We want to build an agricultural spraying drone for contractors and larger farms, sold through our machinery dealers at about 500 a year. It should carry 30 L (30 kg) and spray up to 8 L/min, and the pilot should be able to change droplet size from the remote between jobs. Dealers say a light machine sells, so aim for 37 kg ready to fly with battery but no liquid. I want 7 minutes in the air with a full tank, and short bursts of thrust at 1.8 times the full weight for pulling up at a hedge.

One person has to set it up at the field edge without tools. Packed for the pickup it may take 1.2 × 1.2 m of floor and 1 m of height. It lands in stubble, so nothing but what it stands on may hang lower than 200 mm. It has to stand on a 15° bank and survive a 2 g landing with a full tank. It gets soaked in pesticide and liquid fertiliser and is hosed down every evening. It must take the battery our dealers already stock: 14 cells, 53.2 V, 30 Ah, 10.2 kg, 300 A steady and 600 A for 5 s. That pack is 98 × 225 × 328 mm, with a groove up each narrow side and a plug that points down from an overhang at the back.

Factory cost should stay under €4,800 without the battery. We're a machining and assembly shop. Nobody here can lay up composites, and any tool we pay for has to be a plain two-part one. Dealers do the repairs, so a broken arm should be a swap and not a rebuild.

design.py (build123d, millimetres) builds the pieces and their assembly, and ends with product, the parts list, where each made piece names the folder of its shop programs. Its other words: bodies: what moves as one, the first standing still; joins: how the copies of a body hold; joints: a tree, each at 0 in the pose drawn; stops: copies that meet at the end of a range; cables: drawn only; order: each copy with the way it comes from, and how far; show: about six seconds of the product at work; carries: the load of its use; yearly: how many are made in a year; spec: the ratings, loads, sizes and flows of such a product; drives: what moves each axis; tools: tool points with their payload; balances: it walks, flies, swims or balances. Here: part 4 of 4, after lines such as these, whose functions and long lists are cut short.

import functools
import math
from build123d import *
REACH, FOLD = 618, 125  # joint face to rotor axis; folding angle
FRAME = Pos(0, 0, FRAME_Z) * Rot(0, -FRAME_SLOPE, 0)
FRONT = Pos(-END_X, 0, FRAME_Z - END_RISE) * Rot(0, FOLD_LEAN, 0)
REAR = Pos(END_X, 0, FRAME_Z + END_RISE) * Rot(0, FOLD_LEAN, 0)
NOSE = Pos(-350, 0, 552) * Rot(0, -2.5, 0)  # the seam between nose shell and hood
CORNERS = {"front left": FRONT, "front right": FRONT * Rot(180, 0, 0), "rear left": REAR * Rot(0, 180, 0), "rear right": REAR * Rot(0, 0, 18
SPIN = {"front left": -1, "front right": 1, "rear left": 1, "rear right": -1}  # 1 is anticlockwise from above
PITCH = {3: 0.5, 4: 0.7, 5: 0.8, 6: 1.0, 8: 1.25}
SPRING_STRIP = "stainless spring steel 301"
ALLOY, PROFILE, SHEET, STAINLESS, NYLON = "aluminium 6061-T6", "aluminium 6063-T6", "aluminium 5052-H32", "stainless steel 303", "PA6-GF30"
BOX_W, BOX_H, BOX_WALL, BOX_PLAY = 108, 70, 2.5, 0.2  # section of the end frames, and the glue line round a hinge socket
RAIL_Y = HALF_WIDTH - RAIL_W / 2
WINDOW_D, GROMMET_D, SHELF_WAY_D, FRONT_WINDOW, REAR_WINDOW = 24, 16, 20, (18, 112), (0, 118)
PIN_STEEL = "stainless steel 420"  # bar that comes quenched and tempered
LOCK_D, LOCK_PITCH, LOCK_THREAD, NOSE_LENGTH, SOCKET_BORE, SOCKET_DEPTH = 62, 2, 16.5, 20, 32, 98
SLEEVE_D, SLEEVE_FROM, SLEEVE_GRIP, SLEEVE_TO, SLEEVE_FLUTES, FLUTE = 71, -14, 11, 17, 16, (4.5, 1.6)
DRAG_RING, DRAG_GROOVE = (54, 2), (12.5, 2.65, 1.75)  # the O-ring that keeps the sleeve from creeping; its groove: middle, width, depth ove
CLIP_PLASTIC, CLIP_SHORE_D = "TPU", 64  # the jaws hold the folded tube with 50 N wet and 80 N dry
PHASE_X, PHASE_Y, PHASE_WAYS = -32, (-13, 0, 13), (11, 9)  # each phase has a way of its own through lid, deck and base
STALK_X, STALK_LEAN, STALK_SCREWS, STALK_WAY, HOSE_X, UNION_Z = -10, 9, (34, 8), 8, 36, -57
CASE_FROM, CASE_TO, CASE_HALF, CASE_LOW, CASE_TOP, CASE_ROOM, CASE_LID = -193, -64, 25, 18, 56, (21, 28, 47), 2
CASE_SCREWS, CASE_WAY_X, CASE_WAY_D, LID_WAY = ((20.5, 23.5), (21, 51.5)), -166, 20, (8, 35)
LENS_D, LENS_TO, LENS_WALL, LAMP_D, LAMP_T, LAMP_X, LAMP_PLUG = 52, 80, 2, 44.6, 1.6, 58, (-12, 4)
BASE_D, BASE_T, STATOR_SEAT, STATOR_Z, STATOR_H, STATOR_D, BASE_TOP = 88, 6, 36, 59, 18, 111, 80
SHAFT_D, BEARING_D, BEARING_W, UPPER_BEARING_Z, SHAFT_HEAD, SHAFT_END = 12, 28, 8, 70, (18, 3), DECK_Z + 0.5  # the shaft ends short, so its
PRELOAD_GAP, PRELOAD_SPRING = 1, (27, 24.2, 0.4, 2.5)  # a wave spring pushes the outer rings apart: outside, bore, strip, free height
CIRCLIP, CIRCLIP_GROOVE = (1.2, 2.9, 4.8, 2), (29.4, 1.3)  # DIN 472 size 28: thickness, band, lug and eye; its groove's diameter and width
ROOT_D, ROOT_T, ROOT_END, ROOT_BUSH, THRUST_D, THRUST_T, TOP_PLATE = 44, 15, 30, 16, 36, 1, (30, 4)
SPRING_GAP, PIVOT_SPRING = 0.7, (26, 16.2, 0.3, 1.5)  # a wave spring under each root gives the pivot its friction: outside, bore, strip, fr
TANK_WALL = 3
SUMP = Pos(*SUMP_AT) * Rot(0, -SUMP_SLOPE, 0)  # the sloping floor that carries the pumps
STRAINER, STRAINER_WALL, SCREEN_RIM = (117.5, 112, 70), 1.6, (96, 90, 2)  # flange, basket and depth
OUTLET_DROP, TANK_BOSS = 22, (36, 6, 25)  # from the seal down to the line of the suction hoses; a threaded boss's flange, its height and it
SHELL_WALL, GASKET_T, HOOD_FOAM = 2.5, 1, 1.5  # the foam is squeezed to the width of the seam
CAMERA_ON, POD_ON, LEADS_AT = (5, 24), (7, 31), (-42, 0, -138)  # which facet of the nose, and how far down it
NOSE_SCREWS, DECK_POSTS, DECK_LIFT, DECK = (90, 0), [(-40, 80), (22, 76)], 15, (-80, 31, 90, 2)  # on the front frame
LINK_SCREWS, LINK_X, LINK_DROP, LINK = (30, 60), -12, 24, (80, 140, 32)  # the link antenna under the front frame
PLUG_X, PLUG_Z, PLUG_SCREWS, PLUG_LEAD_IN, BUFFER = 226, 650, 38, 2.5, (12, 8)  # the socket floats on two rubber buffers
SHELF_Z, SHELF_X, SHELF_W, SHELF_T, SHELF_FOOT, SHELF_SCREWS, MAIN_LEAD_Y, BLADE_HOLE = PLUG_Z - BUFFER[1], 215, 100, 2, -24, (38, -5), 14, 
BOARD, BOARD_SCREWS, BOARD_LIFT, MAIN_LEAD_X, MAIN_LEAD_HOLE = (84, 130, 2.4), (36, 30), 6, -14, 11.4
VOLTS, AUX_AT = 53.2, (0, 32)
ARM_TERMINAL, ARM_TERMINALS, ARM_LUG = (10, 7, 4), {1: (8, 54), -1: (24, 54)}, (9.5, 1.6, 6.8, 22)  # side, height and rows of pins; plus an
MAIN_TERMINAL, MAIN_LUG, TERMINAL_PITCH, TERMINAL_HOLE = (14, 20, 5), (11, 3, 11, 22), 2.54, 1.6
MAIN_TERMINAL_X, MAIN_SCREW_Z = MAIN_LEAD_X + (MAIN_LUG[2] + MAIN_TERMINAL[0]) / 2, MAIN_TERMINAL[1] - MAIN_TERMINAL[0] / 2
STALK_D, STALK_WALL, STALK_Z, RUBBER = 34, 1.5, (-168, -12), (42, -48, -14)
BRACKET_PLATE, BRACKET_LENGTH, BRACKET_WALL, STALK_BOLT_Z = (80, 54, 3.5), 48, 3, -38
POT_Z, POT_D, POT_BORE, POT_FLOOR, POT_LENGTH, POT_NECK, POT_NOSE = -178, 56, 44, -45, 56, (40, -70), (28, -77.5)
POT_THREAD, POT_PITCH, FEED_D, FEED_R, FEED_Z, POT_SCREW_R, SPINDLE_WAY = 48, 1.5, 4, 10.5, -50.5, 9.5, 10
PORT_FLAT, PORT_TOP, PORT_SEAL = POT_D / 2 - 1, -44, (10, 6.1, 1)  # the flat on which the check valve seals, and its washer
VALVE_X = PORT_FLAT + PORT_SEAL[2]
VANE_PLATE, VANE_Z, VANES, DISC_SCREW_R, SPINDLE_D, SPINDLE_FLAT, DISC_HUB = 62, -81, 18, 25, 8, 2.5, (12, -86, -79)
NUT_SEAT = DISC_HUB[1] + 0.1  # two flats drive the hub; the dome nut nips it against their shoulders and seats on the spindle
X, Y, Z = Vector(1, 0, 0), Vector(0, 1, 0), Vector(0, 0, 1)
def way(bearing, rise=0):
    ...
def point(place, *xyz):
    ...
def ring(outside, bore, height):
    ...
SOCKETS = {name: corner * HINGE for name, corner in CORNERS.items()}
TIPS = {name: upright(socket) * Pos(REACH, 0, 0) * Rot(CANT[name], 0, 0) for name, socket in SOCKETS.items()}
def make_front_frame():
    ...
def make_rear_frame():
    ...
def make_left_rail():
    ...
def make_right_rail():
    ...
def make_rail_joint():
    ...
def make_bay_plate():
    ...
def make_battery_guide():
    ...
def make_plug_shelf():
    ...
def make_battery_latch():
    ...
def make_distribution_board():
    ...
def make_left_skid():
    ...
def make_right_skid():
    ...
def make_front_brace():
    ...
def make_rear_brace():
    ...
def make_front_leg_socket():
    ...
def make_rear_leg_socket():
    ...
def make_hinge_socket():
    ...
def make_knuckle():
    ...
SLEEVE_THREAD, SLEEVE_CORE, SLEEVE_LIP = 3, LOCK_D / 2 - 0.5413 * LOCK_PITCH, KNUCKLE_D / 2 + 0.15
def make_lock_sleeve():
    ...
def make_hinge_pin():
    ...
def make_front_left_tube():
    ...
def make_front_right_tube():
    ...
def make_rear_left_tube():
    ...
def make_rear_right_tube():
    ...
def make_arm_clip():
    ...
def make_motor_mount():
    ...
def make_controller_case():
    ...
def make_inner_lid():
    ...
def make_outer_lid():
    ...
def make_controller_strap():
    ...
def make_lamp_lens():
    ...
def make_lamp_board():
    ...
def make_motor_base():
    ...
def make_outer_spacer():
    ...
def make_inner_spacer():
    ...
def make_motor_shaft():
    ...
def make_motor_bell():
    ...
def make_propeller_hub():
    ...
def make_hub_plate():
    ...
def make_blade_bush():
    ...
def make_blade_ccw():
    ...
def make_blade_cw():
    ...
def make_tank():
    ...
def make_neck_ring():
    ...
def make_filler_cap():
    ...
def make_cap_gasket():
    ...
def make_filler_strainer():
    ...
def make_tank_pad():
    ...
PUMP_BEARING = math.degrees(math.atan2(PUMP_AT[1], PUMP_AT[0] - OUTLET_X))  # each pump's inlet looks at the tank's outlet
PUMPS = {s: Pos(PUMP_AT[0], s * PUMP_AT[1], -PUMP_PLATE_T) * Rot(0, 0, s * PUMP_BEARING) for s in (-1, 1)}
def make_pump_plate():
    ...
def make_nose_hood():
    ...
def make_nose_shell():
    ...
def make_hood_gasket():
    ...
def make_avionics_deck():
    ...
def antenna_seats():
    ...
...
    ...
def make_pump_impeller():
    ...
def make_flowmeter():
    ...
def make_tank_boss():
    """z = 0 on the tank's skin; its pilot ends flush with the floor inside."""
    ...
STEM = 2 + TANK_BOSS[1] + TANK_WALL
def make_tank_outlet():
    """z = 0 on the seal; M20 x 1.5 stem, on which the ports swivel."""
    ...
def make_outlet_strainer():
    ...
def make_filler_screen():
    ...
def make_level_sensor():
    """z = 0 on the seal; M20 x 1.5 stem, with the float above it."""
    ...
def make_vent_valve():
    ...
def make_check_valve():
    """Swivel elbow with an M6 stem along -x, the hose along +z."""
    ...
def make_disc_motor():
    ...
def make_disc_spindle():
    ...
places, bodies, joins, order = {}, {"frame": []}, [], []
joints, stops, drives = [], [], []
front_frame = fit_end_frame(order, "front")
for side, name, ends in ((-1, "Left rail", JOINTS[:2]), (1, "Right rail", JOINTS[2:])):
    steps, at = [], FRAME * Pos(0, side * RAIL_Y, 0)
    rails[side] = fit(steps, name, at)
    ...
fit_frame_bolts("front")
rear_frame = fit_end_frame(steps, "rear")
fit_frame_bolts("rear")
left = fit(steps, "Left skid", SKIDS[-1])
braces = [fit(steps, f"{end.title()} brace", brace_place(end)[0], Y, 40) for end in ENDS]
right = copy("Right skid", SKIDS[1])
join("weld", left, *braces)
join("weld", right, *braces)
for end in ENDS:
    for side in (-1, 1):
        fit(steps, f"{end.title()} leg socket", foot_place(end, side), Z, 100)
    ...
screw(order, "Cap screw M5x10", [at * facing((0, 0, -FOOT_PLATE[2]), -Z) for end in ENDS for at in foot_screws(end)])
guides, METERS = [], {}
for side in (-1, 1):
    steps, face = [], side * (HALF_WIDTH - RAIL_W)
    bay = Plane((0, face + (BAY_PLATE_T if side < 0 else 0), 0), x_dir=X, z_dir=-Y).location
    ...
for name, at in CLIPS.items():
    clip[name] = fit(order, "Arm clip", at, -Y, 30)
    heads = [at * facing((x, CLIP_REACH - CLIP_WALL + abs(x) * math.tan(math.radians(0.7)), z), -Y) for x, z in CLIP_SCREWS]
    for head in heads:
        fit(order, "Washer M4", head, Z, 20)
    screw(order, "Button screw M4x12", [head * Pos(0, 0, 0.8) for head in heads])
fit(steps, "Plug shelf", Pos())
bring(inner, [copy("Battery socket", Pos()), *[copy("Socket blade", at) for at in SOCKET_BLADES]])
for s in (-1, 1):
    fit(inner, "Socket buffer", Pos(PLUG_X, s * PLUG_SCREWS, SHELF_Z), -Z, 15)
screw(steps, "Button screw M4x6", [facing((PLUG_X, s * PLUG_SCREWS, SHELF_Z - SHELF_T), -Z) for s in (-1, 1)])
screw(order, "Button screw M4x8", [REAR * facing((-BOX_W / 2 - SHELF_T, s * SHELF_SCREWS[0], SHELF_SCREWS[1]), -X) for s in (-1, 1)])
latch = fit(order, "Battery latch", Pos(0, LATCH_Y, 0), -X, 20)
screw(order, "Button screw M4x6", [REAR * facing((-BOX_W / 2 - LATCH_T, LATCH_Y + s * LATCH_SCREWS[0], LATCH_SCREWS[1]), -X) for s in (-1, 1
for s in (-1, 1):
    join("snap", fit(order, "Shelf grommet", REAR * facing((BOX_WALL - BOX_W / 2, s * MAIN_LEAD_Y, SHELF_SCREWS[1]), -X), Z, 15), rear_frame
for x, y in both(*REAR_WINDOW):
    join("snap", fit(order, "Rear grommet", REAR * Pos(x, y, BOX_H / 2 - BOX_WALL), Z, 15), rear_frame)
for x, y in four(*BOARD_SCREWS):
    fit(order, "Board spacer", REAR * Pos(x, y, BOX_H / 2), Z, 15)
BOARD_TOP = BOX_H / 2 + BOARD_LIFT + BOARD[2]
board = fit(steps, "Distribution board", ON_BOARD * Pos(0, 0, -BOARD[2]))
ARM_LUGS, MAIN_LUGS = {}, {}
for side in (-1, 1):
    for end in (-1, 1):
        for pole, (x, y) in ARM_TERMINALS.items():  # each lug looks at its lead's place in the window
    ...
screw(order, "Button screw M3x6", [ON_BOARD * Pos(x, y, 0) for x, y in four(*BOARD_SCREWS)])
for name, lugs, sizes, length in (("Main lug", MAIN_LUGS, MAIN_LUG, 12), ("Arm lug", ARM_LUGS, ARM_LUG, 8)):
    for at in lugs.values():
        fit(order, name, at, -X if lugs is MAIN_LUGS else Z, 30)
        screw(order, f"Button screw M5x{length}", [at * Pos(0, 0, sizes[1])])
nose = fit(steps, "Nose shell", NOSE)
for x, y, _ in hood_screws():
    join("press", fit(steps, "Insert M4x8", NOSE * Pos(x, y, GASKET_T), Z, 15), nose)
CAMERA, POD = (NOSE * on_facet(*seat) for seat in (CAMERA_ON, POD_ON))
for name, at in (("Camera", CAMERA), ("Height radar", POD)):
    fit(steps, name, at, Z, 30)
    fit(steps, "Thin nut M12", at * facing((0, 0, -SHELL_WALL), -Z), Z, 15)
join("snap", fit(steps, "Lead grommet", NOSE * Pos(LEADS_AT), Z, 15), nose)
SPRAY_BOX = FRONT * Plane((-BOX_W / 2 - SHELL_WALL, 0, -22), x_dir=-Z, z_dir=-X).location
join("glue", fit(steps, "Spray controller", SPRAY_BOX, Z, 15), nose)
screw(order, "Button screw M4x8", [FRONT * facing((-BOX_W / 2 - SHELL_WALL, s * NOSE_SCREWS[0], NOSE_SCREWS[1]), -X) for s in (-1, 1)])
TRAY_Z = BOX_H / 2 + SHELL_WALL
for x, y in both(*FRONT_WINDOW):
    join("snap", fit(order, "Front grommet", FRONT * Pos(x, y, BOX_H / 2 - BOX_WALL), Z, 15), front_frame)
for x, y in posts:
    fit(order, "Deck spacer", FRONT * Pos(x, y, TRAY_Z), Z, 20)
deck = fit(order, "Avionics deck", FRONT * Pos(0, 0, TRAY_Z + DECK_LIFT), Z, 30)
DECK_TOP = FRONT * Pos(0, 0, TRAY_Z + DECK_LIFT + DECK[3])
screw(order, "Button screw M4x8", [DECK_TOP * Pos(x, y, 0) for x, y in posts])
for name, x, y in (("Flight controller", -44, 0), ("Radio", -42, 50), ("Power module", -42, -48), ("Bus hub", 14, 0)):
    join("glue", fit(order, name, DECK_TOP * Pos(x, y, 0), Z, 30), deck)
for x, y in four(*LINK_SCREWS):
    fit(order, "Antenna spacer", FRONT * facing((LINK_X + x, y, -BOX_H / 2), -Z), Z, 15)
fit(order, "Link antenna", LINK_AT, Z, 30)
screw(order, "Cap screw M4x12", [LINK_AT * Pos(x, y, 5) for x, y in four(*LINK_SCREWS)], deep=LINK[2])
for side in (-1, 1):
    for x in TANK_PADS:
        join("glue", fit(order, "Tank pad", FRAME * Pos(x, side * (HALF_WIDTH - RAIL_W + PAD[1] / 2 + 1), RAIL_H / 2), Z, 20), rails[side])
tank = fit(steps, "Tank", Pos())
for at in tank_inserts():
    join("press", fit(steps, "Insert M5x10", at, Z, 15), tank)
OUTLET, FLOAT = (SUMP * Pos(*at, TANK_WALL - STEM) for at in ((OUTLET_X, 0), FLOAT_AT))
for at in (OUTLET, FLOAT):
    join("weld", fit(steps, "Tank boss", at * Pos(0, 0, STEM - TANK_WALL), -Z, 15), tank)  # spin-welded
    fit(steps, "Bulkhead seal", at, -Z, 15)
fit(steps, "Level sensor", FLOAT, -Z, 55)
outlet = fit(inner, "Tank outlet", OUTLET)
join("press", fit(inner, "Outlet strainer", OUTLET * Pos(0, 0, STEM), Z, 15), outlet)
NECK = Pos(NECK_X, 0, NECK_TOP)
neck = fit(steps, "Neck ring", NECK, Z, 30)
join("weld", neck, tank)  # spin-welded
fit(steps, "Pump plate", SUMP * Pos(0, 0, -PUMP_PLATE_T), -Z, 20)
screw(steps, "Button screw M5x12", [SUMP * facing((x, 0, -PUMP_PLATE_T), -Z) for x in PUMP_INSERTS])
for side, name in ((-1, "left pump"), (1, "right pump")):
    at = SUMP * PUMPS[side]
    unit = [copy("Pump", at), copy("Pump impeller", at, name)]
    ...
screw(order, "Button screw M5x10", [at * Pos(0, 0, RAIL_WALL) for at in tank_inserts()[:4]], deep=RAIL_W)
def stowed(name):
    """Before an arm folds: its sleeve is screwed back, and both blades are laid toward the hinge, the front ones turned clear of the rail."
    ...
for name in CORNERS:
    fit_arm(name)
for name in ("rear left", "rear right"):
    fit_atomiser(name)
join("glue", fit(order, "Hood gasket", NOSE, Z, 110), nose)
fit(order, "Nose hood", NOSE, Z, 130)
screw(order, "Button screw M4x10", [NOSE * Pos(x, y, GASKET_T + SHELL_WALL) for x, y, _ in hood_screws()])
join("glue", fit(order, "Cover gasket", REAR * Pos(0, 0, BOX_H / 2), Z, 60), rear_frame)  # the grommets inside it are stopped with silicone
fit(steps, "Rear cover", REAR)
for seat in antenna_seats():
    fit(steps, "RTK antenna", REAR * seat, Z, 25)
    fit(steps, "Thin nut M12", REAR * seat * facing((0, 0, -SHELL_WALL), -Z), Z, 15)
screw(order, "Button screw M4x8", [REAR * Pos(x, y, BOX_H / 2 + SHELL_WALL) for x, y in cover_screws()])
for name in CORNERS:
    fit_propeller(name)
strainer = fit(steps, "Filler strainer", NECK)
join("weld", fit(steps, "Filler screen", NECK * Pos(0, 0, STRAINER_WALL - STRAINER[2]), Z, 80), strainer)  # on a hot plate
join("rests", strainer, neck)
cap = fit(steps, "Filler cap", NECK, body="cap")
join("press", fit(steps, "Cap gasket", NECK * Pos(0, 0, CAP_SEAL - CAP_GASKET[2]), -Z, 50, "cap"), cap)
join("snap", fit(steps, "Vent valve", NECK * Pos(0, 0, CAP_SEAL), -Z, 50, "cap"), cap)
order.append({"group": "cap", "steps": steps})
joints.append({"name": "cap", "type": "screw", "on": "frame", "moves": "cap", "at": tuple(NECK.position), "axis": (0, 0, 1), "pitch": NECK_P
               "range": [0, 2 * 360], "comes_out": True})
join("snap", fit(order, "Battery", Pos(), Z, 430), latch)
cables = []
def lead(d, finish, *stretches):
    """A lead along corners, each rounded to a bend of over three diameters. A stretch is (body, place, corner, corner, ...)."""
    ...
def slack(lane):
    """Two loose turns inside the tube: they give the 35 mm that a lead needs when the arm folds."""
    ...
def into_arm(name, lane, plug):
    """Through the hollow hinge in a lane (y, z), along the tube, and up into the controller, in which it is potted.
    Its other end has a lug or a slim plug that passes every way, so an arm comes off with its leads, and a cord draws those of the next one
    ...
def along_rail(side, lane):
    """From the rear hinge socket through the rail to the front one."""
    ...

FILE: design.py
def wire_side(side, front, rear):
    y = lambda v: side * v
    (wx, wy), (fx, fy), (_, _, barrel, reach) = REAR_WINDOW, FRONT_WINDOW, ARM_LUG
    for finish, s in (("red rubber", 1), ("black rubber", -1)):
        z, window = 5 * s, y(wy - 3.5 * s)
        lug = lambda end: [("frame", ARM_LUGS[side, end, s], (reach - 4, 0, barrel / 2)), ("frame", REAR, (wx + 4 * end, window, BOARD_TOP + ARM_TERMINAL[1] + barrel / 2))]
        lead(5.5, finish, *lug(1), ("frame", REAR, (wx + 4, window, -z), (-4, y(163), -z)), *into_arm(rear, (-3, -z * side), (-2, 4.5 * s)))
        lead(5.5, finish, *lug(-1), ("frame", REAR, (wx - 4, window, -0.7 * z), (-20, y(RAIL_Y - 3), -0.7 * z)),
             *along_rail(side, (y(-3), -0.7 * z)), ("frame", FRONT, (3, y(RAIL_Y - 3), -0.7 * z)), *into_arm(front, (-3, z * side), (-2, 4.5 * s)))
    port_z = TRAY_Z + DECK_LIFT + DECK[3] + 7
    lead(5, "black rubber", ("frame", FRONT, (6, y(48), port_z), (fx - 4, y(fy), port_z), (fx - 4, y(fy), 0), (6, y(166), 0)), *into_arm(front, (-9, 0), (4, 0)))
    lead(5, "black rubber", ("frame", FRONT, (22, y(48), port_z), (fx + 4, y(fy), port_z), (fx + 4, y(fy), 2), (20, y(RAIL_Y + 3), 2)),
         *[(b, p, *spots[::-1]) for b, p, *spots in along_rail(side, (y(3), 2))[::-1]], ("frame", REAR, (-11, y(RAIL_Y + 3), 2)), *into_arm(rear, (2.5, 0), (4, 0)))
    stud = point(antenna_seats()[side > 0], 0, 0, -4)
    lead(2.5, "black rubber", ("frame", REAR, tuple(stud), (stud.X + 2.5, stud.Y, 44), (wx - 2, y(wy + 7), 44), (wx - 2, y(wy + 7), -4), (-22, y(RAIL_Y + 2), -4)), *along_rail(side, (y(2), -4)),
         ("frame", FRONT, (22, y(RAIL_Y + 2), -4), (fx, y(fy - 6), -4), (fx, y(fy - 6), 80), (-3, y(12), 80), (-3, y(12), port_z), (-16, y(12), port_z)))
    main = [("frame", SOCKET_BLADES[side > 0], (0, 0, 0), (0, 0, -40)), ("frame", REAR, (MAIN_LEAD_X, y(MAIN_LEAD_Y), -8)),
            ("frame", MAIN_LUGS[side], (MAIN_LUG[3] - 4, 0, MAIN_LUG[2] / 2))]
    lead(10, "red rubber" if side < 0 else "black rubber", *main)
    # plumbing: suction hose, delivery hose to the flowmeter, and on through the rear hinge and the arm to the atomiser
    pump, meter, tip = SUMP * PUMPS[side], METERS[side], TIPS[rear]
    lead(12, "black plastic", ("frame", OUTLET, tuple(way(side * PUMP_BEARING) * 20 - Z * OUTLET_DROP)), ("frame", pump, (-34, 0, -25)))
    lead(8, "black plastic", ("frame", pump, (32, 0, -12), (72, 0, -12)), ("frame", meter, (-78, 0, 14), (-16, 0, 14)))
    lead(8, "white plastic", ("frame", meter, (16, 0, 14), (42, 0, 14)), ("frame", Pos(), (143, y(191), 535), (173, y(191), 564)),
         ("frame", FRAME, (203, y(191), 10), (224, y(190.5), 13), (248, y(175), 16)), ("frame", REAR, (3, y(RAIL_Y + 1), 0)), ("frame", SOCKETS[rear], (-48, -9.5, 0)),
         (f"{rear} arm", SOCKETS[rear], (30, -9.5, 0), *slack((-9.5, 0))), (f"{rear} arm", tip, (-90, 0, 10), (HOSE_X, 0, 10), (HOSE_X, 0, UNION_Z + 3)))
    lead(8, "black plastic", (f"{rear} arm", tip, (HOSE_X, 0, UNION_Z - 3), (HOSE_X, 0, UNION_Z - 27)),
         (f"{rear} arm", tip * STALK, (STALK_D / 2 + 6, 0, -100), (STALK_D / 2 + 6, 0, POT_Z + 45), (VALVE_X + 9, 0, POT_Z + 5), (VALVE_X + 9, 0, POT_Z + FEED_Z + 19)))
    lead(4.5, "black rubber", (f"{rear} arm", tip, (CASE_WAY_X + 3.6, 5, CASE_ROOM[2] - 8), (CASE_WAY_X + 3.6, 5, -4), (STALK_X, 0, -4), (STALK_X, 0, -46)),
         (f"{rear} arm", tip * STALK, (7, 0, STALK_BOLT_Z), (0, 0, POT_Z + 40), (0, 0, POT_Z + POT_FLOOR + 34)))
    lead(2.5, "black rubber", ("frame", meter, (0, 0, 24), (0, 0, 35), (-84, 0, 24)), ("frame", pump, (70, 0, -24), (29, 0, -24)))
    for name in (front, rear):
        lead(2.5, "black rubber", (f"{name} arm", TIPS[name], (CASE_WAY_X + 5, -4.5, CASE_ROOM[2] - 8), (CASE_WAY_X + 5, -4.5, 4), (20, *LAMP_PLUG), (LAMP_X - 5, *LAMP_PLUG)))
        for y, finish in zip(PHASE_Y, ("yellow rubber", "blue rubber", "black rubber")):
            lead(5.5, finish, (f"{name} arm", TIPS[name], (-76, y, LID_WAY[1]), (PHASE_X, y, LID_WAY[1]), (PHASE_X, y, STATOR_Z - 3.5)))


wire_side(-1, "front left", "rear left")
wire_side(1, "front right", "rear right")
for side, load in ((-1, [("frame", DECK_TOP, (-5, -70, 8), (-3, -48, 7), (-19, -48, 7))]),
                   (1, [("frame", DECK_TOP, (-70, 104, 8), (-104, 50, -12)), ("frame", SPRAY_BOX, (-48, 14, 7), (-21, 14, 7))])):
    plug, rear, front = (AUX_AT[0], side * AUX_AT[1]), (0, side * (REAR_WINDOW[1] - 7)), (FRONT_WINDOW[0], side * (FRONT_WINDOW[1] + 5))
    lead(4, "black rubber", ("frame", REAR, (*plug, BOARD_TOP + 4), (*plug, BOARD_TOP + 20), (*rear, BOARD_TOP + 20), (*rear, 0), (-22, side * (RAIL_Y + 4), 0)),
         *along_rail(side, (side * 4, -1)), ("frame", FRONT, (22, side * (RAIL_Y + 4), 0), (*front, 0)), ("frame", DECK_TOP, (*front, 8)), *load)
lead(3, "black rubber", ("frame", DECK_TOP, (-16, 0, 7), (0, 0, 7)))
for finish, z in (("red rubber", 8.2), ("black rubber", 5.8)):
    lead(2.2, finish, ("frame", DECK_TOP, (-65, -40, z), (-90, -40, z), (-90, -12, z), (-72, -12, z)))
    lead(2.2, finish, ("frame", DECK_TOP, (-19, -48, z), (-8, -48, z), (-8, -24, z), (0, -24, z)))
lead(3, "black rubber", ("frame", DECK_TOP, (-67, 40, 7), (-90, 40, 7), (-90, 12, 7), (-72, 12, 7)))
lead(3, "black rubber", ("frame", DECK_TOP, (14, -48, 7), (14, -78, 7), (-97, -70, 7), (-97, 0, -28)), ("frame", SPRAY_BOX, (-44, 0, 7), (-21, 0, 7)))
lead(3, "black rubber", ("frame", CAMERA, (0, 0, -4), (0, 0, -40)), ("frame", DECK_TOP, (-102, 0, 7), (-72, 0, 7)))
lead(3, "black rubber", ("frame", POD, (0, 0, -4), (0, 0, -45)), ("frame", DECK_TOP, (-100, 78, 14), (14, 84, 14), (14, 62, 7), (14, 48, 7)))
lead(2.5, "black rubber", ("frame", FRONT, (LINK_X, 0, -BOX_H / 2 - LINK_DROP), (LINK_X, 0, -10), (FRONT_WINDOW[0] - 5, FRONT_WINDOW[1] - 5, -10)),
     ("frame", DECK_TOP, (FRONT_WINDOW[0] - 5, FRONT_WINDOW[1] - 5, 7), (-5, 76, 7), (-5, 50, 7), (-17, 50, 7)))
for lane, loop, place, end in ((1, [(-366, 20, 378), (-290, 24, 360), (-200, 50, 360)], FLOAT, [(-25, 0, -22), (-5, 0, -10)]),
                               (0, [(-308, 0, 322), (-241, 10, 350), (-160, 36, 358)], SUMP * PUMPS[1], [(-50, 0, -52), (-26, 0, -52)]),
                               (-1, [(-387, -20, 305), (-335, -25, 274), (-285, -25, 268), (-224, -25, 286), (-160, -30, 330)], SUMP * PUMPS[-1], [(-50, 0, -52), (-26, 0, -52)])):
    lead(3.5, "black rubber", ("frame", SPRAY_BOX, (21, 14 * lane, 7), (38, 14 * lane, 7)), ("frame", NOSE, (LEADS_AT[0], 3.5 * lane, LEADS_AT[2] + 26), (LEADS_AT[0], 3.5 * lane, LEADS_AT[2] - 14)),
         ("frame", Pos(), *loop), ("frame", place, *end))


if __name__ == "__main__":
    def each(name, piece):
        return [at * piece for at in places[name]]

    assembly = Compound(children=[
        *each("Front frame", make_front_frame()),  # Front frame
        *each("Clinch nut M4", make_clinch_nut(4)),  # Clinch nut M4
        *each("Clinch nut M5", make_clinch_nut(5)),  # Clinch nut M5
        *each("Lead grommet", make_grommet(GROMMET_D, SHELL_WALL, 12)),  # Lead grommet
        *each("Hinge socket", make_hinge_socket()),  # Hinge socket
        *each("Button screw M6x10", make_button_screw(6, 10)),  # Button screw M6x10
        *each("Left rail", make_left_rail()),  # Left rail
        *each("Rail joint", make_rail_joint()),  # Rail joint
        *each("Button screw M5x12", make_button_screw(5, 12)),  # Button screw M5x12
        *each("Right rail", make_right_rail()),  # Right rail
        *each("Cap screw M6x120", make_cap_screw(6, 120)),  # Cap screw M6x120
        *each("Rear frame", make_rear_frame()),  # Rear frame
        *each("Clinch nut M3", make_clinch_nut(3)),  # Clinch nut M3
        *each("Left skid", make_left_skid()),  # Left skid
        *each("Front brace", make_front_brace()),  # Front brace
        *each("Rear brace", make_rear_brace()),  # Rear brace
        *each("Right skid", make_right_skid()),  # Right skid
        *each("Front leg socket", make_front_leg_socket()),  # Front leg socket
        *each("Washer M5", ring(10, 5.3, 1)),  # Washer M5
        *each("Cap screw M5x45", make_cap_screw(5, 45)),  # Cap screw M5x45
        *each("Lock nut M5", make_lock_nut(5)),  # Lock nut M5
        *each("Rear leg socket", make_rear_leg_socket()),  # Rear leg socket
        *each("Cap screw M5x10", make_cap_screw(5, 10)),  # Cap screw M5x10
        *each("Battery guide", make_battery_guide()),  # Battery guide
        *each("Insert M5x10", make_insert(5, 10)),  # Insert M5x10
        *each("Bay plate", make_bay_plate()),  # Bay plate
        *each("Flowmeter", make_flowmeter()),  # Flowmeter
        *each("Button screw M4x8", make_button_screw(4, 8)),  # Button screw M4x8
        *each("Button screw M5x8", make_button_screw(5, 8)),  # Button screw M5x8
        *each("Arm clip", make_arm_clip()),  # Arm clip
        *each("Washer M4", ring(9, 4.3, 0.8)),  # Washer M4
        *each("Button screw M4x12", make_button_screw(4, 12)),  # Button screw M4x12
        *each("Plug shelf", make_plug_shelf()),  # Plug shelf
        *each("Battery socket", make_battery_socket()),  # Battery socket
        *each("Socket blade", make_socket_blade()),  # Socket blade
        *each("Socket buffer", make_socket_buffer()),  # Socket buffer
        *each("Battery latch", make_battery_latch()),  # Battery latch
        *each("Button screw M4x10", make_button_screw(4, 10)),  # Button screw M4x10
        *each("Shelf grommet", make_grommet(SHELF_WAY_D, BOX_WALL + SHELF_T, 16)),  # Shelf grommet
        *each("Rear grommet", make_grommet(WINDOW_D, BOX_WALL, 20)),  # Rear grommet
        *each("Board spacer", make_standoff(3, BOARD_LIFT, 5)),  # Board spacer
        *each("Distribution board", make_distribution_board()),  # Distribution board
        *each("Button screw M3x6", make_button_screw(3, 6)),  # Button screw M3x6
        *each("Arm terminal", make_arm_terminal()),  # Arm terminal
        *each("Main terminal", make_main_terminal()),  # Main terminal
        *each("Arm lug", make_lug(*ARM_LUG, 5.5)),  # Arm lug
        *each("Main lug", make_lug(*MAIN_LUG, 10)),  # Main lug
        *each("Nose shell", make_nose_shell()),  # Nose shell
        *each("Insert M4x8", make_insert(4, 8)),  # Insert M4x8
        *each("Camera", make_camera()),  # Camera
        *each("Thin nut M12", make_thin_nut()),  # Thin nut M12
        *each("Height radar", make_radar()),  # Height radar
        *each("Spray controller", make_spray_controller()),  # Spray controller
        *each("Front grommet", make_grommet(WINDOW_D, BOX_WALL + SHELL_WALL, 20)),  # Front grommet
        *each("Deck spacer", make_standoff(4, DECK_LIFT, 8)),  # Deck spacer
        *each("Avionics deck", make_avionics_deck()),  # Avionics deck
        *each("Flight controller", make_flight_controller()),  # Flight controller
        *each("Radio", make_radio()),  # Radio
        *each("Power module", make_power_module()),  # Power module
        *each("Bus hub", make_bus_hub()),  # Bus hub
        *each("Antenna spacer", make_standoff(4, LINK_DROP, 6)),  # Antenna spacer
        *each("Link antenna", make_link_antenna()),  # Link antenna
        *each("Cap screw M4x12", make_cap_screw(4, 12)),  # Cap screw M4x12
        *each("Tank pad", make_tank_pad()),  # Tank pad
        *each("Tank", make_tank()),  # Tank
        *each("Bulkhead seal", ring(32, 20, 2.5)),  # Bulkhead seal
        *each("Tank outlet", make_tank_outlet()),  # Tank outlet
        *each("Outlet strainer", make_outlet_strainer()),  # Outlet strainer
        *each("Level sensor", make_level_sensor()),  # Level sensor
        *each("Tank boss", make_tank_boss()),  # Tank boss
        *each("Neck ring", make_neck_ring()),  # Neck ring
        *each("Pump plate", make_pump_plate()),  # Pump plate
        *each("Pump", make_pump_case()),  # Pump
        *each("Pump impeller", make_pump_impeller()),  # Pump impeller
        *each("Button screw M5x10", make_button_screw(5, 10)),  # Button screw M5x10
        *each("Knuckle", make_knuckle()),  # Knuckle
        *each("Hinge bush", make_hinge_bush()),  # Hinge bush
        *each("Lock sleeve", make_lock_sleeve()),  # Lock sleeve
        *each("Drag ring", make_drag_ring()),  # Drag ring
        *each("Front left tube", make_front_left_tube()),  # Front left tube
        *each("Blind rivet", make_blind_rivet()),  # Blind rivet
        *each("Controller case", make_controller_case()),  # Controller case
        *each("Case bushing", make_case_bushing()),  # Case bushing
        *each("Speed controller", make_speed_controller()),  # Speed controller
        *each("Inner lid", make_inner_lid()),  # Inner lid
        *each("Button screw M3x8", make_button_screw(3, 8)),  # Button screw M3x8
        *each("Outer lid", make_outer_lid()),  # Outer lid
        *each("Lid grommet", make_grommet(LID_WAY[0], CASE_LID, 5.5)),  # Lid grommet
        *each("Controller strap", make_controller_strap()),  # Controller strap
        *each("Strap pad", make_strap_pad()),  # Strap pad
        *each("Button screw M4x6", make_button_screw(4, 6)),  # Button screw M4x6
        *each("Motor mount", make_motor_mount()),  # Motor mount
        *each("Cap screw M4x25", make_cap_screw(4, 25)),  # Cap screw M4x25
        *each("Motor base", make_motor_base()),  # Motor base
        *each("Bearing outer ring", make_bearing_outer()),  # Bearing outer ring
        *each("Bearing inner ring", make_bearing_inner()),  # Bearing inner ring
        *each("Outer spacer", make_outer_spacer()),  # Outer spacer
        *each("Inner spacer", make_inner_spacer()),  # Inner spacer
        *each("Circlip", make_circlip()),  # Circlip
        *each("Stator core", make_stator_core()),  # Stator core
        *each("Stator winding", make_stator_winding()),  # Stator winding
        *each("Wave washer", ring(*PRELOAD_SPRING[:2], PRELOAD_GAP)),  # Wave washer
        *each("Motor bell", make_motor_bell()),  # Motor bell
        *each("Motor shaft", make_motor_shaft()),  # Motor shaft
        *each("Magnet ring", make_magnet_ring()),  # Magnet ring
        *each("Ring pin", make_ring_pin()),  # Ring pin
        *each("Retaining washer", ring(18, 6.4, 1.6)),  # Retaining washer
        *each("Cap screw M4x10", make_cap_screw(4, 10)),  # Cap screw M4x10
        *each("Lamp lens", make_lamp_lens()),  # Lamp lens
        *each("Lamp board", make_lamp_board()),  # Lamp board
        *each("Hinge pin", make_hinge_pin()),  # Hinge pin
        *each("E-clip", make_e_clip()),  # E-clip
        *each("Front right tube", make_front_right_tube()),  # Front right tube
        *each("Rear left tube", make_rear_left_tube()),  # Rear left tube
        *each("Hose sleeve", make_hose_sleeve()),  # Hose sleeve
        *each("Lead sleeve", make_lead_sleeve()),  # Lead sleeve
        *each("Rear right tube", make_rear_right_tube()),  # Rear right tube
        *each("Stalk bracket", make_stalk_bracket()),  # Stalk bracket
        *each("Atomiser shell", make_atomiser_shell()),  # Atomiser shell
        *each("Disc motor", make_disc_motor()),  # Disc motor
        *each("Disc spindle", make_disc_spindle()),  # Disc spindle
        *each("Cap screw M3x16", make_cap_screw(3, 16)),  # Cap screw M3x16
        *each("Port seal", ring(*PORT_SEAL[:2], PORT_SEAL[2] + 0.2)),  # Port seal
        *each("Check valve", make_check_valve()),  # Check valve
        *each("Atomiser lid", make_atomiser_lid()),  # Atomiser lid
        *each("Stalk", make_stalk()),  # Stalk
        *each("Stalk bush", make_stalk_bush()),  # Stalk bush
        *each("Upper disc", make_upper_disc()),  # Upper disc
        *each("Vane disc", make_vane_disc()),  # Vane disc
        *each("Tapping screw 2.2x6.5", make_tapping_screw(2.2, 6.5)),  # Tapping screw 2.2x6.5
        *each("Dome nut M5", make_dome_nut()),  # Dome nut M5
        *each("Cap screw M4x55", make_cap_screw(4, 55)),  # Cap screw M4x55
        *each("Lock nut M4", make_lock_nut(4)),  # Lock nut M4
        *each("Hose union", make_hose_union()),  # Hose union
        *each("Hood gasket", make_hood_gasket()),  # Hood gasket
        *each("Nose hood", make_nose_hood()),  # Nose hood
        *each("Cover gasket", make_cover_gasket()),  # Cover gasket
        *each("Rear cover", make_rear_cover()),  # Rear cover
        *each("RTK antenna", make_antenna()),  # RTK antenna
        *each("Propeller hub", make_propeller_hub()),  # Propeller hub
        *each("Cap screw M4x20", make_cap_screw(4, 20)),  # Cap screw M4x20
        *each("Blade bush", make_blade_bush()),  # Blade bush
        *each("Pivot spring", ring(*PIVOT_SPRING[:2], SPRING_GAP)),  # Pivot spring
        *each("Thrust washer", ring(THRUST_D, ROOT_BUSH, THRUST_T)),  # Thrust washer
        *each("Blade CW", make_blade_cw()),  # Blade CW
        *each("Hub plate", make_hub_plate()),  # Hub plate
        *each("Button screw M8x35", make_button_screw(8, 35)),  # Button screw M8x35
        *each("Blade CCW", make_blade_ccw()),  # Blade CCW
        *each("Battery", make_battery()),  # Battery
        *each("Filler strainer", make_filler_strainer()),  # Filler strainer
        *each("Filler screen", make_filler_screen()),  # Filler screen
        *each("Filler cap", make_filler_cap()),  # Filler cap
        *each("Cap gasket", make_cap_gasket()),  # Cap gasket
        *each("Vent valve", make_vent_valve()),  # Vent valve
    ])


def made(name, material, finish, **more):
    return {name: {"folder": name.lower().replace(" ", "_"), "material": material, "finish": finish, **more}}


def bought(name, what, finish, grams, **more):
    return {name: {"bought": what, "finish": finish, "grams": grams, **more}}


def thread(male, d, pitch, start, end):
    return {"male": male, "d": d, "pitch": pitch, "from": start, "to": end}


def standoff(d, length, stud):
    return [thread(True, d, PITCH[d], (0, 0, 0), (0, 0, -stud)), thread(False, d, PITCH[d], (0, 0, length), (0, 0, length - min(length - 1, 8)))]


def run(turns):
    """All driven axes, so many turns on."""
    move = {f"{name} rotor": SPIN[name] * 360 * turns for name in CORNERS}
    return {**move, **{name: -720 * turns for name in ("left pump", "right pump", "rear left disc", "rear right disc")}}


def fold(end, angle):
    return {f"{name} fold": angle for name in CORNERS if name.startswith(end)}


BLACK, POWDER, BLACK_PLASTIC, GREY_PLASTIC, IVORY = "#1c1d21 anodised aluminium", "#1c1d21 paint", "#1c1d21 plastic", "#3c4650 plastic", "#ecebdd plastic"
STUD = [thread(True, 12, 1, (0, 0, 0), (0, 0, -11))]
STATOR = "frameless outrunner stator 11118, 92 rpm/V, 53 V 3 kW"
PUMP = "flexible-impeller pump with brushless motor 53 V 100 W, 5 L/min at 3 bar, push-fit ports"
DISC_MOTOR = "sealed brushless motor 53 V 550 W with 80 V controller, 14000 rpm"
PLUG = "drained blade socket for 14S smart battery with moulded leads, 300 A, 600 A for 5 s"
THRUST = 370  # N from one rotor at full power
STANDARDS = {"Cap screw": "ISO4762", "Button screw": "ISO7380", "Tapping screw": "TAPPING", "Insert": "INSERT",
             "Lock nut": "ISO10511", "Clinch nut": "CLINCH", "Dome nut": "DIN1587", "Washer": "ISO7089"}
STOWED = {joint: angle for name in CORNERS for joint, angle in stowed(name).items()}

product = {
    "name": "Four-rotor crop spraying drone, 30 L",
    "yearly": 500,
    "pieces": {
        **made("Front frame", PROFILE, BLACK), **made("Rear frame", PROFILE, BLACK), **made("Left rail", PROFILE, BLACK), **made("Right rail", PROFILE, BLACK),
        **made("Rail joint", ALLOY, BLACK),
        **made("Bay plate", SHEET, BLACK), **made("Battery guide", NYLON, BLACK_PLASTIC), **made("Plug shelf", SHEET, BLACK),
        **made("Battery latch", SPRING_STRIP, "stainless steel", flexible=True), **made("Distribution board", "FR4", "green plastic"),
        **made("Left skid", ALLOY, POWDER), **made("Right skid", ALLOY, POWDER), **made("Front brace", ALLOY, POWDER), **made("Rear brace", ALLOY, POWDER),
        **made("Front leg socket", "aluminium A380", POWDER), **made("Rear leg socket", "aluminium A380", POWDER),
        **made("Hinge socket", ALLOY, BLACK, threads=[thread(True, LOCK_D, LOCK_PITCH, (0, 0, 0), (-LOCK_THREAD, 0, 0))]),
        **made("Lock sleeve", ALLOY, BLACK, threads=[thread(False, LOCK_D, LOCK_PITCH, (0, 0, SLEEVE_FROM), (0, 0, SLEEVE_THREAD))]),
        **made("Knuckle", ALLOY, BLACK), **made("Hinge pin", PIN_STEEL, "stainless steel"), **made("Arm clip", CLIP_PLASTIC, BLACK_PLASTIC),
        **made("Motor mount", ALLOY, BLACK), **made("Controller case", PROFILE, BLACK), **made("Inner lid", SHEET, BLACK), **made("Outer lid", SHEET, BLACK),
        **made("Controller strap", SHEET, BLACK), **made("Lamp lens", "PC", "clear"), **made("Lamp board", "FR4", "white plastic"),
        **made("Motor base", ALLOY, BLACK), **made("Outer spacer", ALLOY, "aluminium"), **made("Inner spacer", ALLOY, "aluminium"),
        **made("Motor shaft", STAINLESS, "stainless steel"), **made("Motor bell", ALLOY, BLACK),
        **made("Propeller hub", ALLOY, BLACK), **made("Hub plate", ALLOY, BLACK), **made("Blade bush", STAINLESS, "stainless steel"),
        **made("Blade CCW", NYLON, BLACK_PLASTIC), **made("Blade CW", NYLON, BLACK_PLASTIC),
        **made("Tank", "HDPE", IVORY), **made("Neck ring", "HDPE", IVORY), **made("Filler cap", "PP", BLACK_PLASTIC),
        **made("Cap gasket", "foam", "black rubber"), **made("Filler strainer", "PP", "white plastic"), **made("Tank pad", "silicone", "black rubber"), **made("Pump plate", SHEET, BLACK),
        **made("Nose shell", "PC-ABS", GREY_PLASTIC), **made("Nose hood", "PC-ABS", GREY_PLASTIC), **made("Rear cover", "PC-ABS", GREY_PLASTIC),
        **made("Hood gasket", "foam", "black rubber"), **made("Cover gasket", "foam", "black rubber"), **made("Avionics deck", SHEET, BLACK),
        **made("Stalk bracket", NYLON, BLACK_PLASTIC), **made("Stalk bush", "rubber EPDM", "black rubber"), **made("Stalk", ALLOY, BLACK),
        **made("Atomiser lid", ALLOY, BLACK, threads=[thread(True, POT_THREAD, POT_PITCH, (0, 0, -10), (0, 0, -2.5))]),
        **made("Atomiser shell", ALLOY, BLACK, threads=[thread(False, POT_THREAD, POT_PITCH, (0, 0, 0), (0, 0, -11))]),
        **made("Upper disc", "acetal (POM)", GREY_PLASTIC), **made("Vane disc", "acetal (POM)", GREY_PLASTIC),
        **{name: {"bought": f"{STANDARDS[kind]} {size}", **({"finish": "stainless steel"} if kind != "Insert" else {})}
           for name in places for kind, _, size in [name.rpartition(" ")] if kind in STANDARDS},
        "Thin nut M12": {"bought": "ISO4035 M12x1"}, "E-clip": {"bought": "DIN6799 7"}, "Drag ring": {"bought": "ORING {}x{}".format(*DRAG_RING), "material": "rubber EPDM"},
        **bought("Pivot spring", "wave spring washer {1} x {0}, strip {2}, free height {3}".format(*PIVOT_SPRING), "steel", 0.8, material=SPRING_STRIP),
        **bought("Blind rivet", "ISO 15983 blind rivet 4 x 8", "stainless steel", 1, material="stainless steel", set=True),
        "Bearing inner ring": {"bought": "BEARING 6001"}, "Bearing outer ring": {"bought": "BEARING 6001"},
        **{f"{name.capitalize()} tube": {"bought": f"roll-wrapped carbon fibre tube 50 x 46, cut and drilled, {name}", "finish": "#232428 paint",
                                         "grams": 300, "material": "carbon fibre"} for name in CORNERS},
        **bought("Hinge bush", "flanged plain bearing 8 x 10 x 10", "bronze", 2, material="bronze"),
        **bought("Wave washer", "wave spring washer {1} x {0}, strip {2}, free height {3}".format(*PRELOAD_SPRING), "steel", 0.4, material="spring steel"),
        **bought("Circlip", f"DIN 472 circlip for bores {BEARING_D} x {CIRCLIP[0]}", "stainless steel", 1.8, material=SPRING_STRIP),
        **bought("Retaining washer", "ISO 7093 large washer 6.4 x 18 x 1.6", "stainless steel", 3, material="stainless steel"),
        **bought("Thrust washer", f"nylon thrust washer {ROOT_BUSH} x {THRUST_D} x {THRUST_T}", BLACK_PLASTIC, 1, material="PA6"),
        **bought("Stator core", STATOR, "steel", 480), **bought("Stator winding", STATOR, "copper", 290),
        **bought("Magnet ring", "frameless outrunner rotor 11118, 42 magnets in a steel ring", POWDER, 260),
        **bought("Ring pin", "ISO 8752 spring pin 3 x 8", "blackened steel", 0.3, material="spring steel"),
        **bought("Speed controller", "potted FOC motor controller board 80 V 80 A, 200 A peak, CAN, with a fused 15 A branch", "green plastic", 110),
        **bought("Battery", "lithium battery 14S 53.2 V 30 Ah, 300 A, 600 A for 5 s, with protection board, thermistor and switch", "#55626a plastic", 10200),
        **bought("Socket blade", PLUG, "copper", 6, material="copper"),
        **bought("Battery socket", PLUG, BLACK_PLASTIC, 72,
                 threads=[thread(False, 4, PITCH[4], (PLUG_X, y, PLUG_Z), (PLUG_X, y, PLUG_Z + 10)) for y in (-PLUG_SCREWS, PLUG_SCREWS)]),
        **bought("Flight controller", "flight controller 5 V 4 W with IMU, compass and RTK receiver", "#50545a paint", 95),

        **bought("Radio", "control and video radio 5 V 6 W with fan", BLACK_PLASTIC, 75), **bought("Bus hub", "CAN hub 12 V 3 A, 8 ports, each with a resettable fuse", BLACK_PLASTIC, 55),
        **bought("Power module", "DC-DC converter 40 W, 80 V to 12 V and 5 V", BLACK, 90), **bought("Spray controller", "twin pump driver 80 V 5 A, CAN", BLACK, 110),
        **bought("Camera", "pilot camera 5 V 2 W, IP67", "#111214 plastic", 45, threads=STUD),
        **bought("Height radar", "79 GHz height radar with an 8 degree lens, 12 V 2 W, CAN, IP67", GREY_PLASTIC, 110, threads=STUD),
        **bought("RTK antenna", "helical RTK antenna 5 V 0.2 W", "#59636f plastic", 45, threads=STUD), **bought("Link antenna", "2.4 GHz link antenna in a flat radome", "#23282d plastic", 120),
        **bought("Pump", PUMP, BLACK_PLASTIC, 250), **bought("Pump impeller", PUMP, "white plastic", 60), **bought("Flowmeter", "turbine flowmeter 5 V, 0.3 to 6 L/min", BLACK_PLASTIC, 25),
        **bought("Tank outlet", "swivel outlet M20 x 1.5 with two 12 mm push-fit ports", BLACK_PLASTIC, 22, material="PP", threads=[thread(True, 20, 1.5, (0, 0, STEM), (0, 0, 2))]),
        **bought("Outlet strainer", "thimble filter 17 x 48, 50 mesh", "white plastic", 3, material="PP"),
        **bought("Filler screen", "screen disc 96 with a PP rim, 50 mesh", "stainless steel", 6, material="PP"),
        **bought("Bulkhead seal", "EPDM sealing washer 20 x 32 x 2.5", "black rubber", 1, material="rubber EPDM"),
        **bought("Level sensor", "float switch 5 V, M20 x 1.5", BLACK_PLASTIC, 20, threads=[thread(True, 20, 1.5, (0, 0, STEM), (0, 0, 2))]),
        **bought("Tank boss", "spin-weld boss M20 x 1.5", IVORY, 5, material="HDPE", threads=[thread(False, 20, 1.5, (0, 0, -TANK_BOSS[1]), (0, 0, TANK_WALL))]),
        **bought("Vent valve", "silicone umbrella valve 16", "black rubber", 1, material="silicone"),
        **bought("Check valve", "push-fit swivel elbow with 0.2 bar check valve, M6 to 8 mm hose", BLACK_PLASTIC, 14, threads=[thread(True, 6, PITCH[6], (0, 0, 0), (-7, 0, 0))]),
        **bought("Port seal", "EPDM sealing washer 6.1 x 10 x 1.2", "black rubber", 0.1, material="rubber EPDM"),
        **bought("Disc motor", DISC_MOTOR, "aluminium", 150, threads=[thread(False, 3, PITCH[3], (0, y, 0), (0, y, 6)) for y in (-POT_SCREW_R, POT_SCREW_R)]),
        **bought("Disc spindle", DISC_MOTOR, "stainless steel", 75, threads=[thread(True, 5, PITCH[5], (0, 0, NUT_SEAT), (0, 0, DISC_HUB[1] - 5))]),
        **bought("Rear grommet", "rubber grommet 24 x 20 for 2.5 mm", "black rubber", 2, material="rubber EPDM"),
        **bought("Front grommet", "rubber grommet 24 x 20 for 5 mm", "black rubber", 2, material="rubber EPDM"),
        **bought("Lead grommet", "rubber grommet 16 x 12 for 2.5 mm", "black rubber", 1, material="rubber EPDM"),
        **bought("Shelf grommet", "rubber grommet 20 x 16 for 4.5 mm", "black rubber", 2, material="rubber EPDM"),
        **bought("Lid grommet", "rubber grommet 8 x 5.5 for 2 mm", "black rubber", 0.5, material="rubber EPDM"),
        **bought("Case bushing", "flanged rubber cable bushing 20 x 17.4 x 8", "black rubber", 1, material="rubber EPDM"),
        **bought("Hose sleeve", "rubber sleeve 11.4 x 8.4 x 15", "black rubber", 1, material="rubber EPDM"),
        **bought("Lead sleeve", "rubber sleeve 8.3 x 4.8 x 15", "black rubber", 0.4, material="rubber EPDM"),
        **bought("Hose union", "push-fit straight union 8 mm", BLACK_PLASTIC, 5),
        **bought("Arm lug", "tinned tube lug 6 mm2 M5", "tin", 3, material="copper"), **bought("Main lug", "tinned narrow tube lug 25 mm2 M5", "tin", 9, material="copper"),
        **bought("Arm terminal", "board power terminal M5, 16 pins, 160 A", "tin", 5, material="brass", threads=[thread(False, 5, PITCH[5], (0, 0, ARM_TERMINAL[1]), (0, 0, 0))]),
        **bought("Main terminal", "right-angled board power terminal M5, 25 pins, 300 A, 600 A for 5 s", "tin", 18, material="brass",
                 threads=[thread(False, 5, PITCH[5], *[(s * MAIN_TERMINAL[0] / 2, 0, MAIN_SCREW_Z) for s in (-1, 1)])]),
        **bought("Socket buffer", "rubber buffer 12 x 8, M4 male-female", "black rubber", 3, material="rubber EPDM",
                 threads=[thread(True, 4, PITCH[4], (0, 0, BUFFER[1]), (0, 0, BUFFER[1] + 6)), thread(False, 4, PITCH[4], (0, 0, 0), (0, 0, 4.6))]),
        **bought("Strap pad", "self-adhesive EPDM foam tape 54 x 26 x 2", "black rubber", 0.5, material="foam"),
        **bought("Board spacer", "hexagon spacer M3 x 6, male-female", "brass", 1, material="brass", threads=standoff(3, BOARD_LIFT, 5)),
        **bought("Deck spacer", "hexagon spacer M4 x 15, male-female", "aluminium", 2, material="aluminium", threads=standoff(4, DECK_LIFT, 8)),
        **bought("Antenna spacer", "hexagon spacer M4 x 24, male-female", BLACK, 3, material="aluminium", threads=standoff(4, LINK_DROP, 6)),
    },
    "bodies": bodies,
    "joins": joins,
    "joints": joints,
    "stops": stops,
    "drives": drives,
    "cables": cables,
    "order": order,
    "balances": True,
    "tools": [{"on": "Tank-1", "at": [-50, 0, 590], "payload_kg": 30}],
    "show": [{"light": True, "seconds": 0.3}, {"move": run(6), "seconds": 3, "steady": True},
             {"move": {joint: angle + run(6).get(joint, 0) for joint, angle in STOWED.items()}, "seconds": 1.2},
             {"move": fold("front", FOLD), "seconds": 1}, {"move": fold("rear", FOLD), "seconds": 1}],
    "carries": [{"on": ["Tank-1"], "newtons": 300}],
    "spec": {"grams": 37000,
             "volts": VOLTS, "watts": 9100,
             "loads": [{"on": "Propeller hub-1", "newtons": THRUST, "way": [0, 0, 1]}],
             "flows": [{"of": "water", "bar": 0.04, "in": tuple(point(NECK, 0, 0, -STRAINER[2] - 30)), "out": tuple(point(OUTLET, way(PUMP_BEARING) * 29 - Z * OUTLET_DROP))},
                       *[{"of": "water", "bar": 1, "in": tuple(point(pot, VALVE_X + 9, 0, FEED_Z + 27)), "out": tuple(point(pot, FEED_R, 0, POT_NOSE[1] + 2)), "bore": 3}
                         for name in ("rear left", "rear right") for pot in [TIPS[name] * STALK * Pos(0, 0, POT_Z)]]]},
}
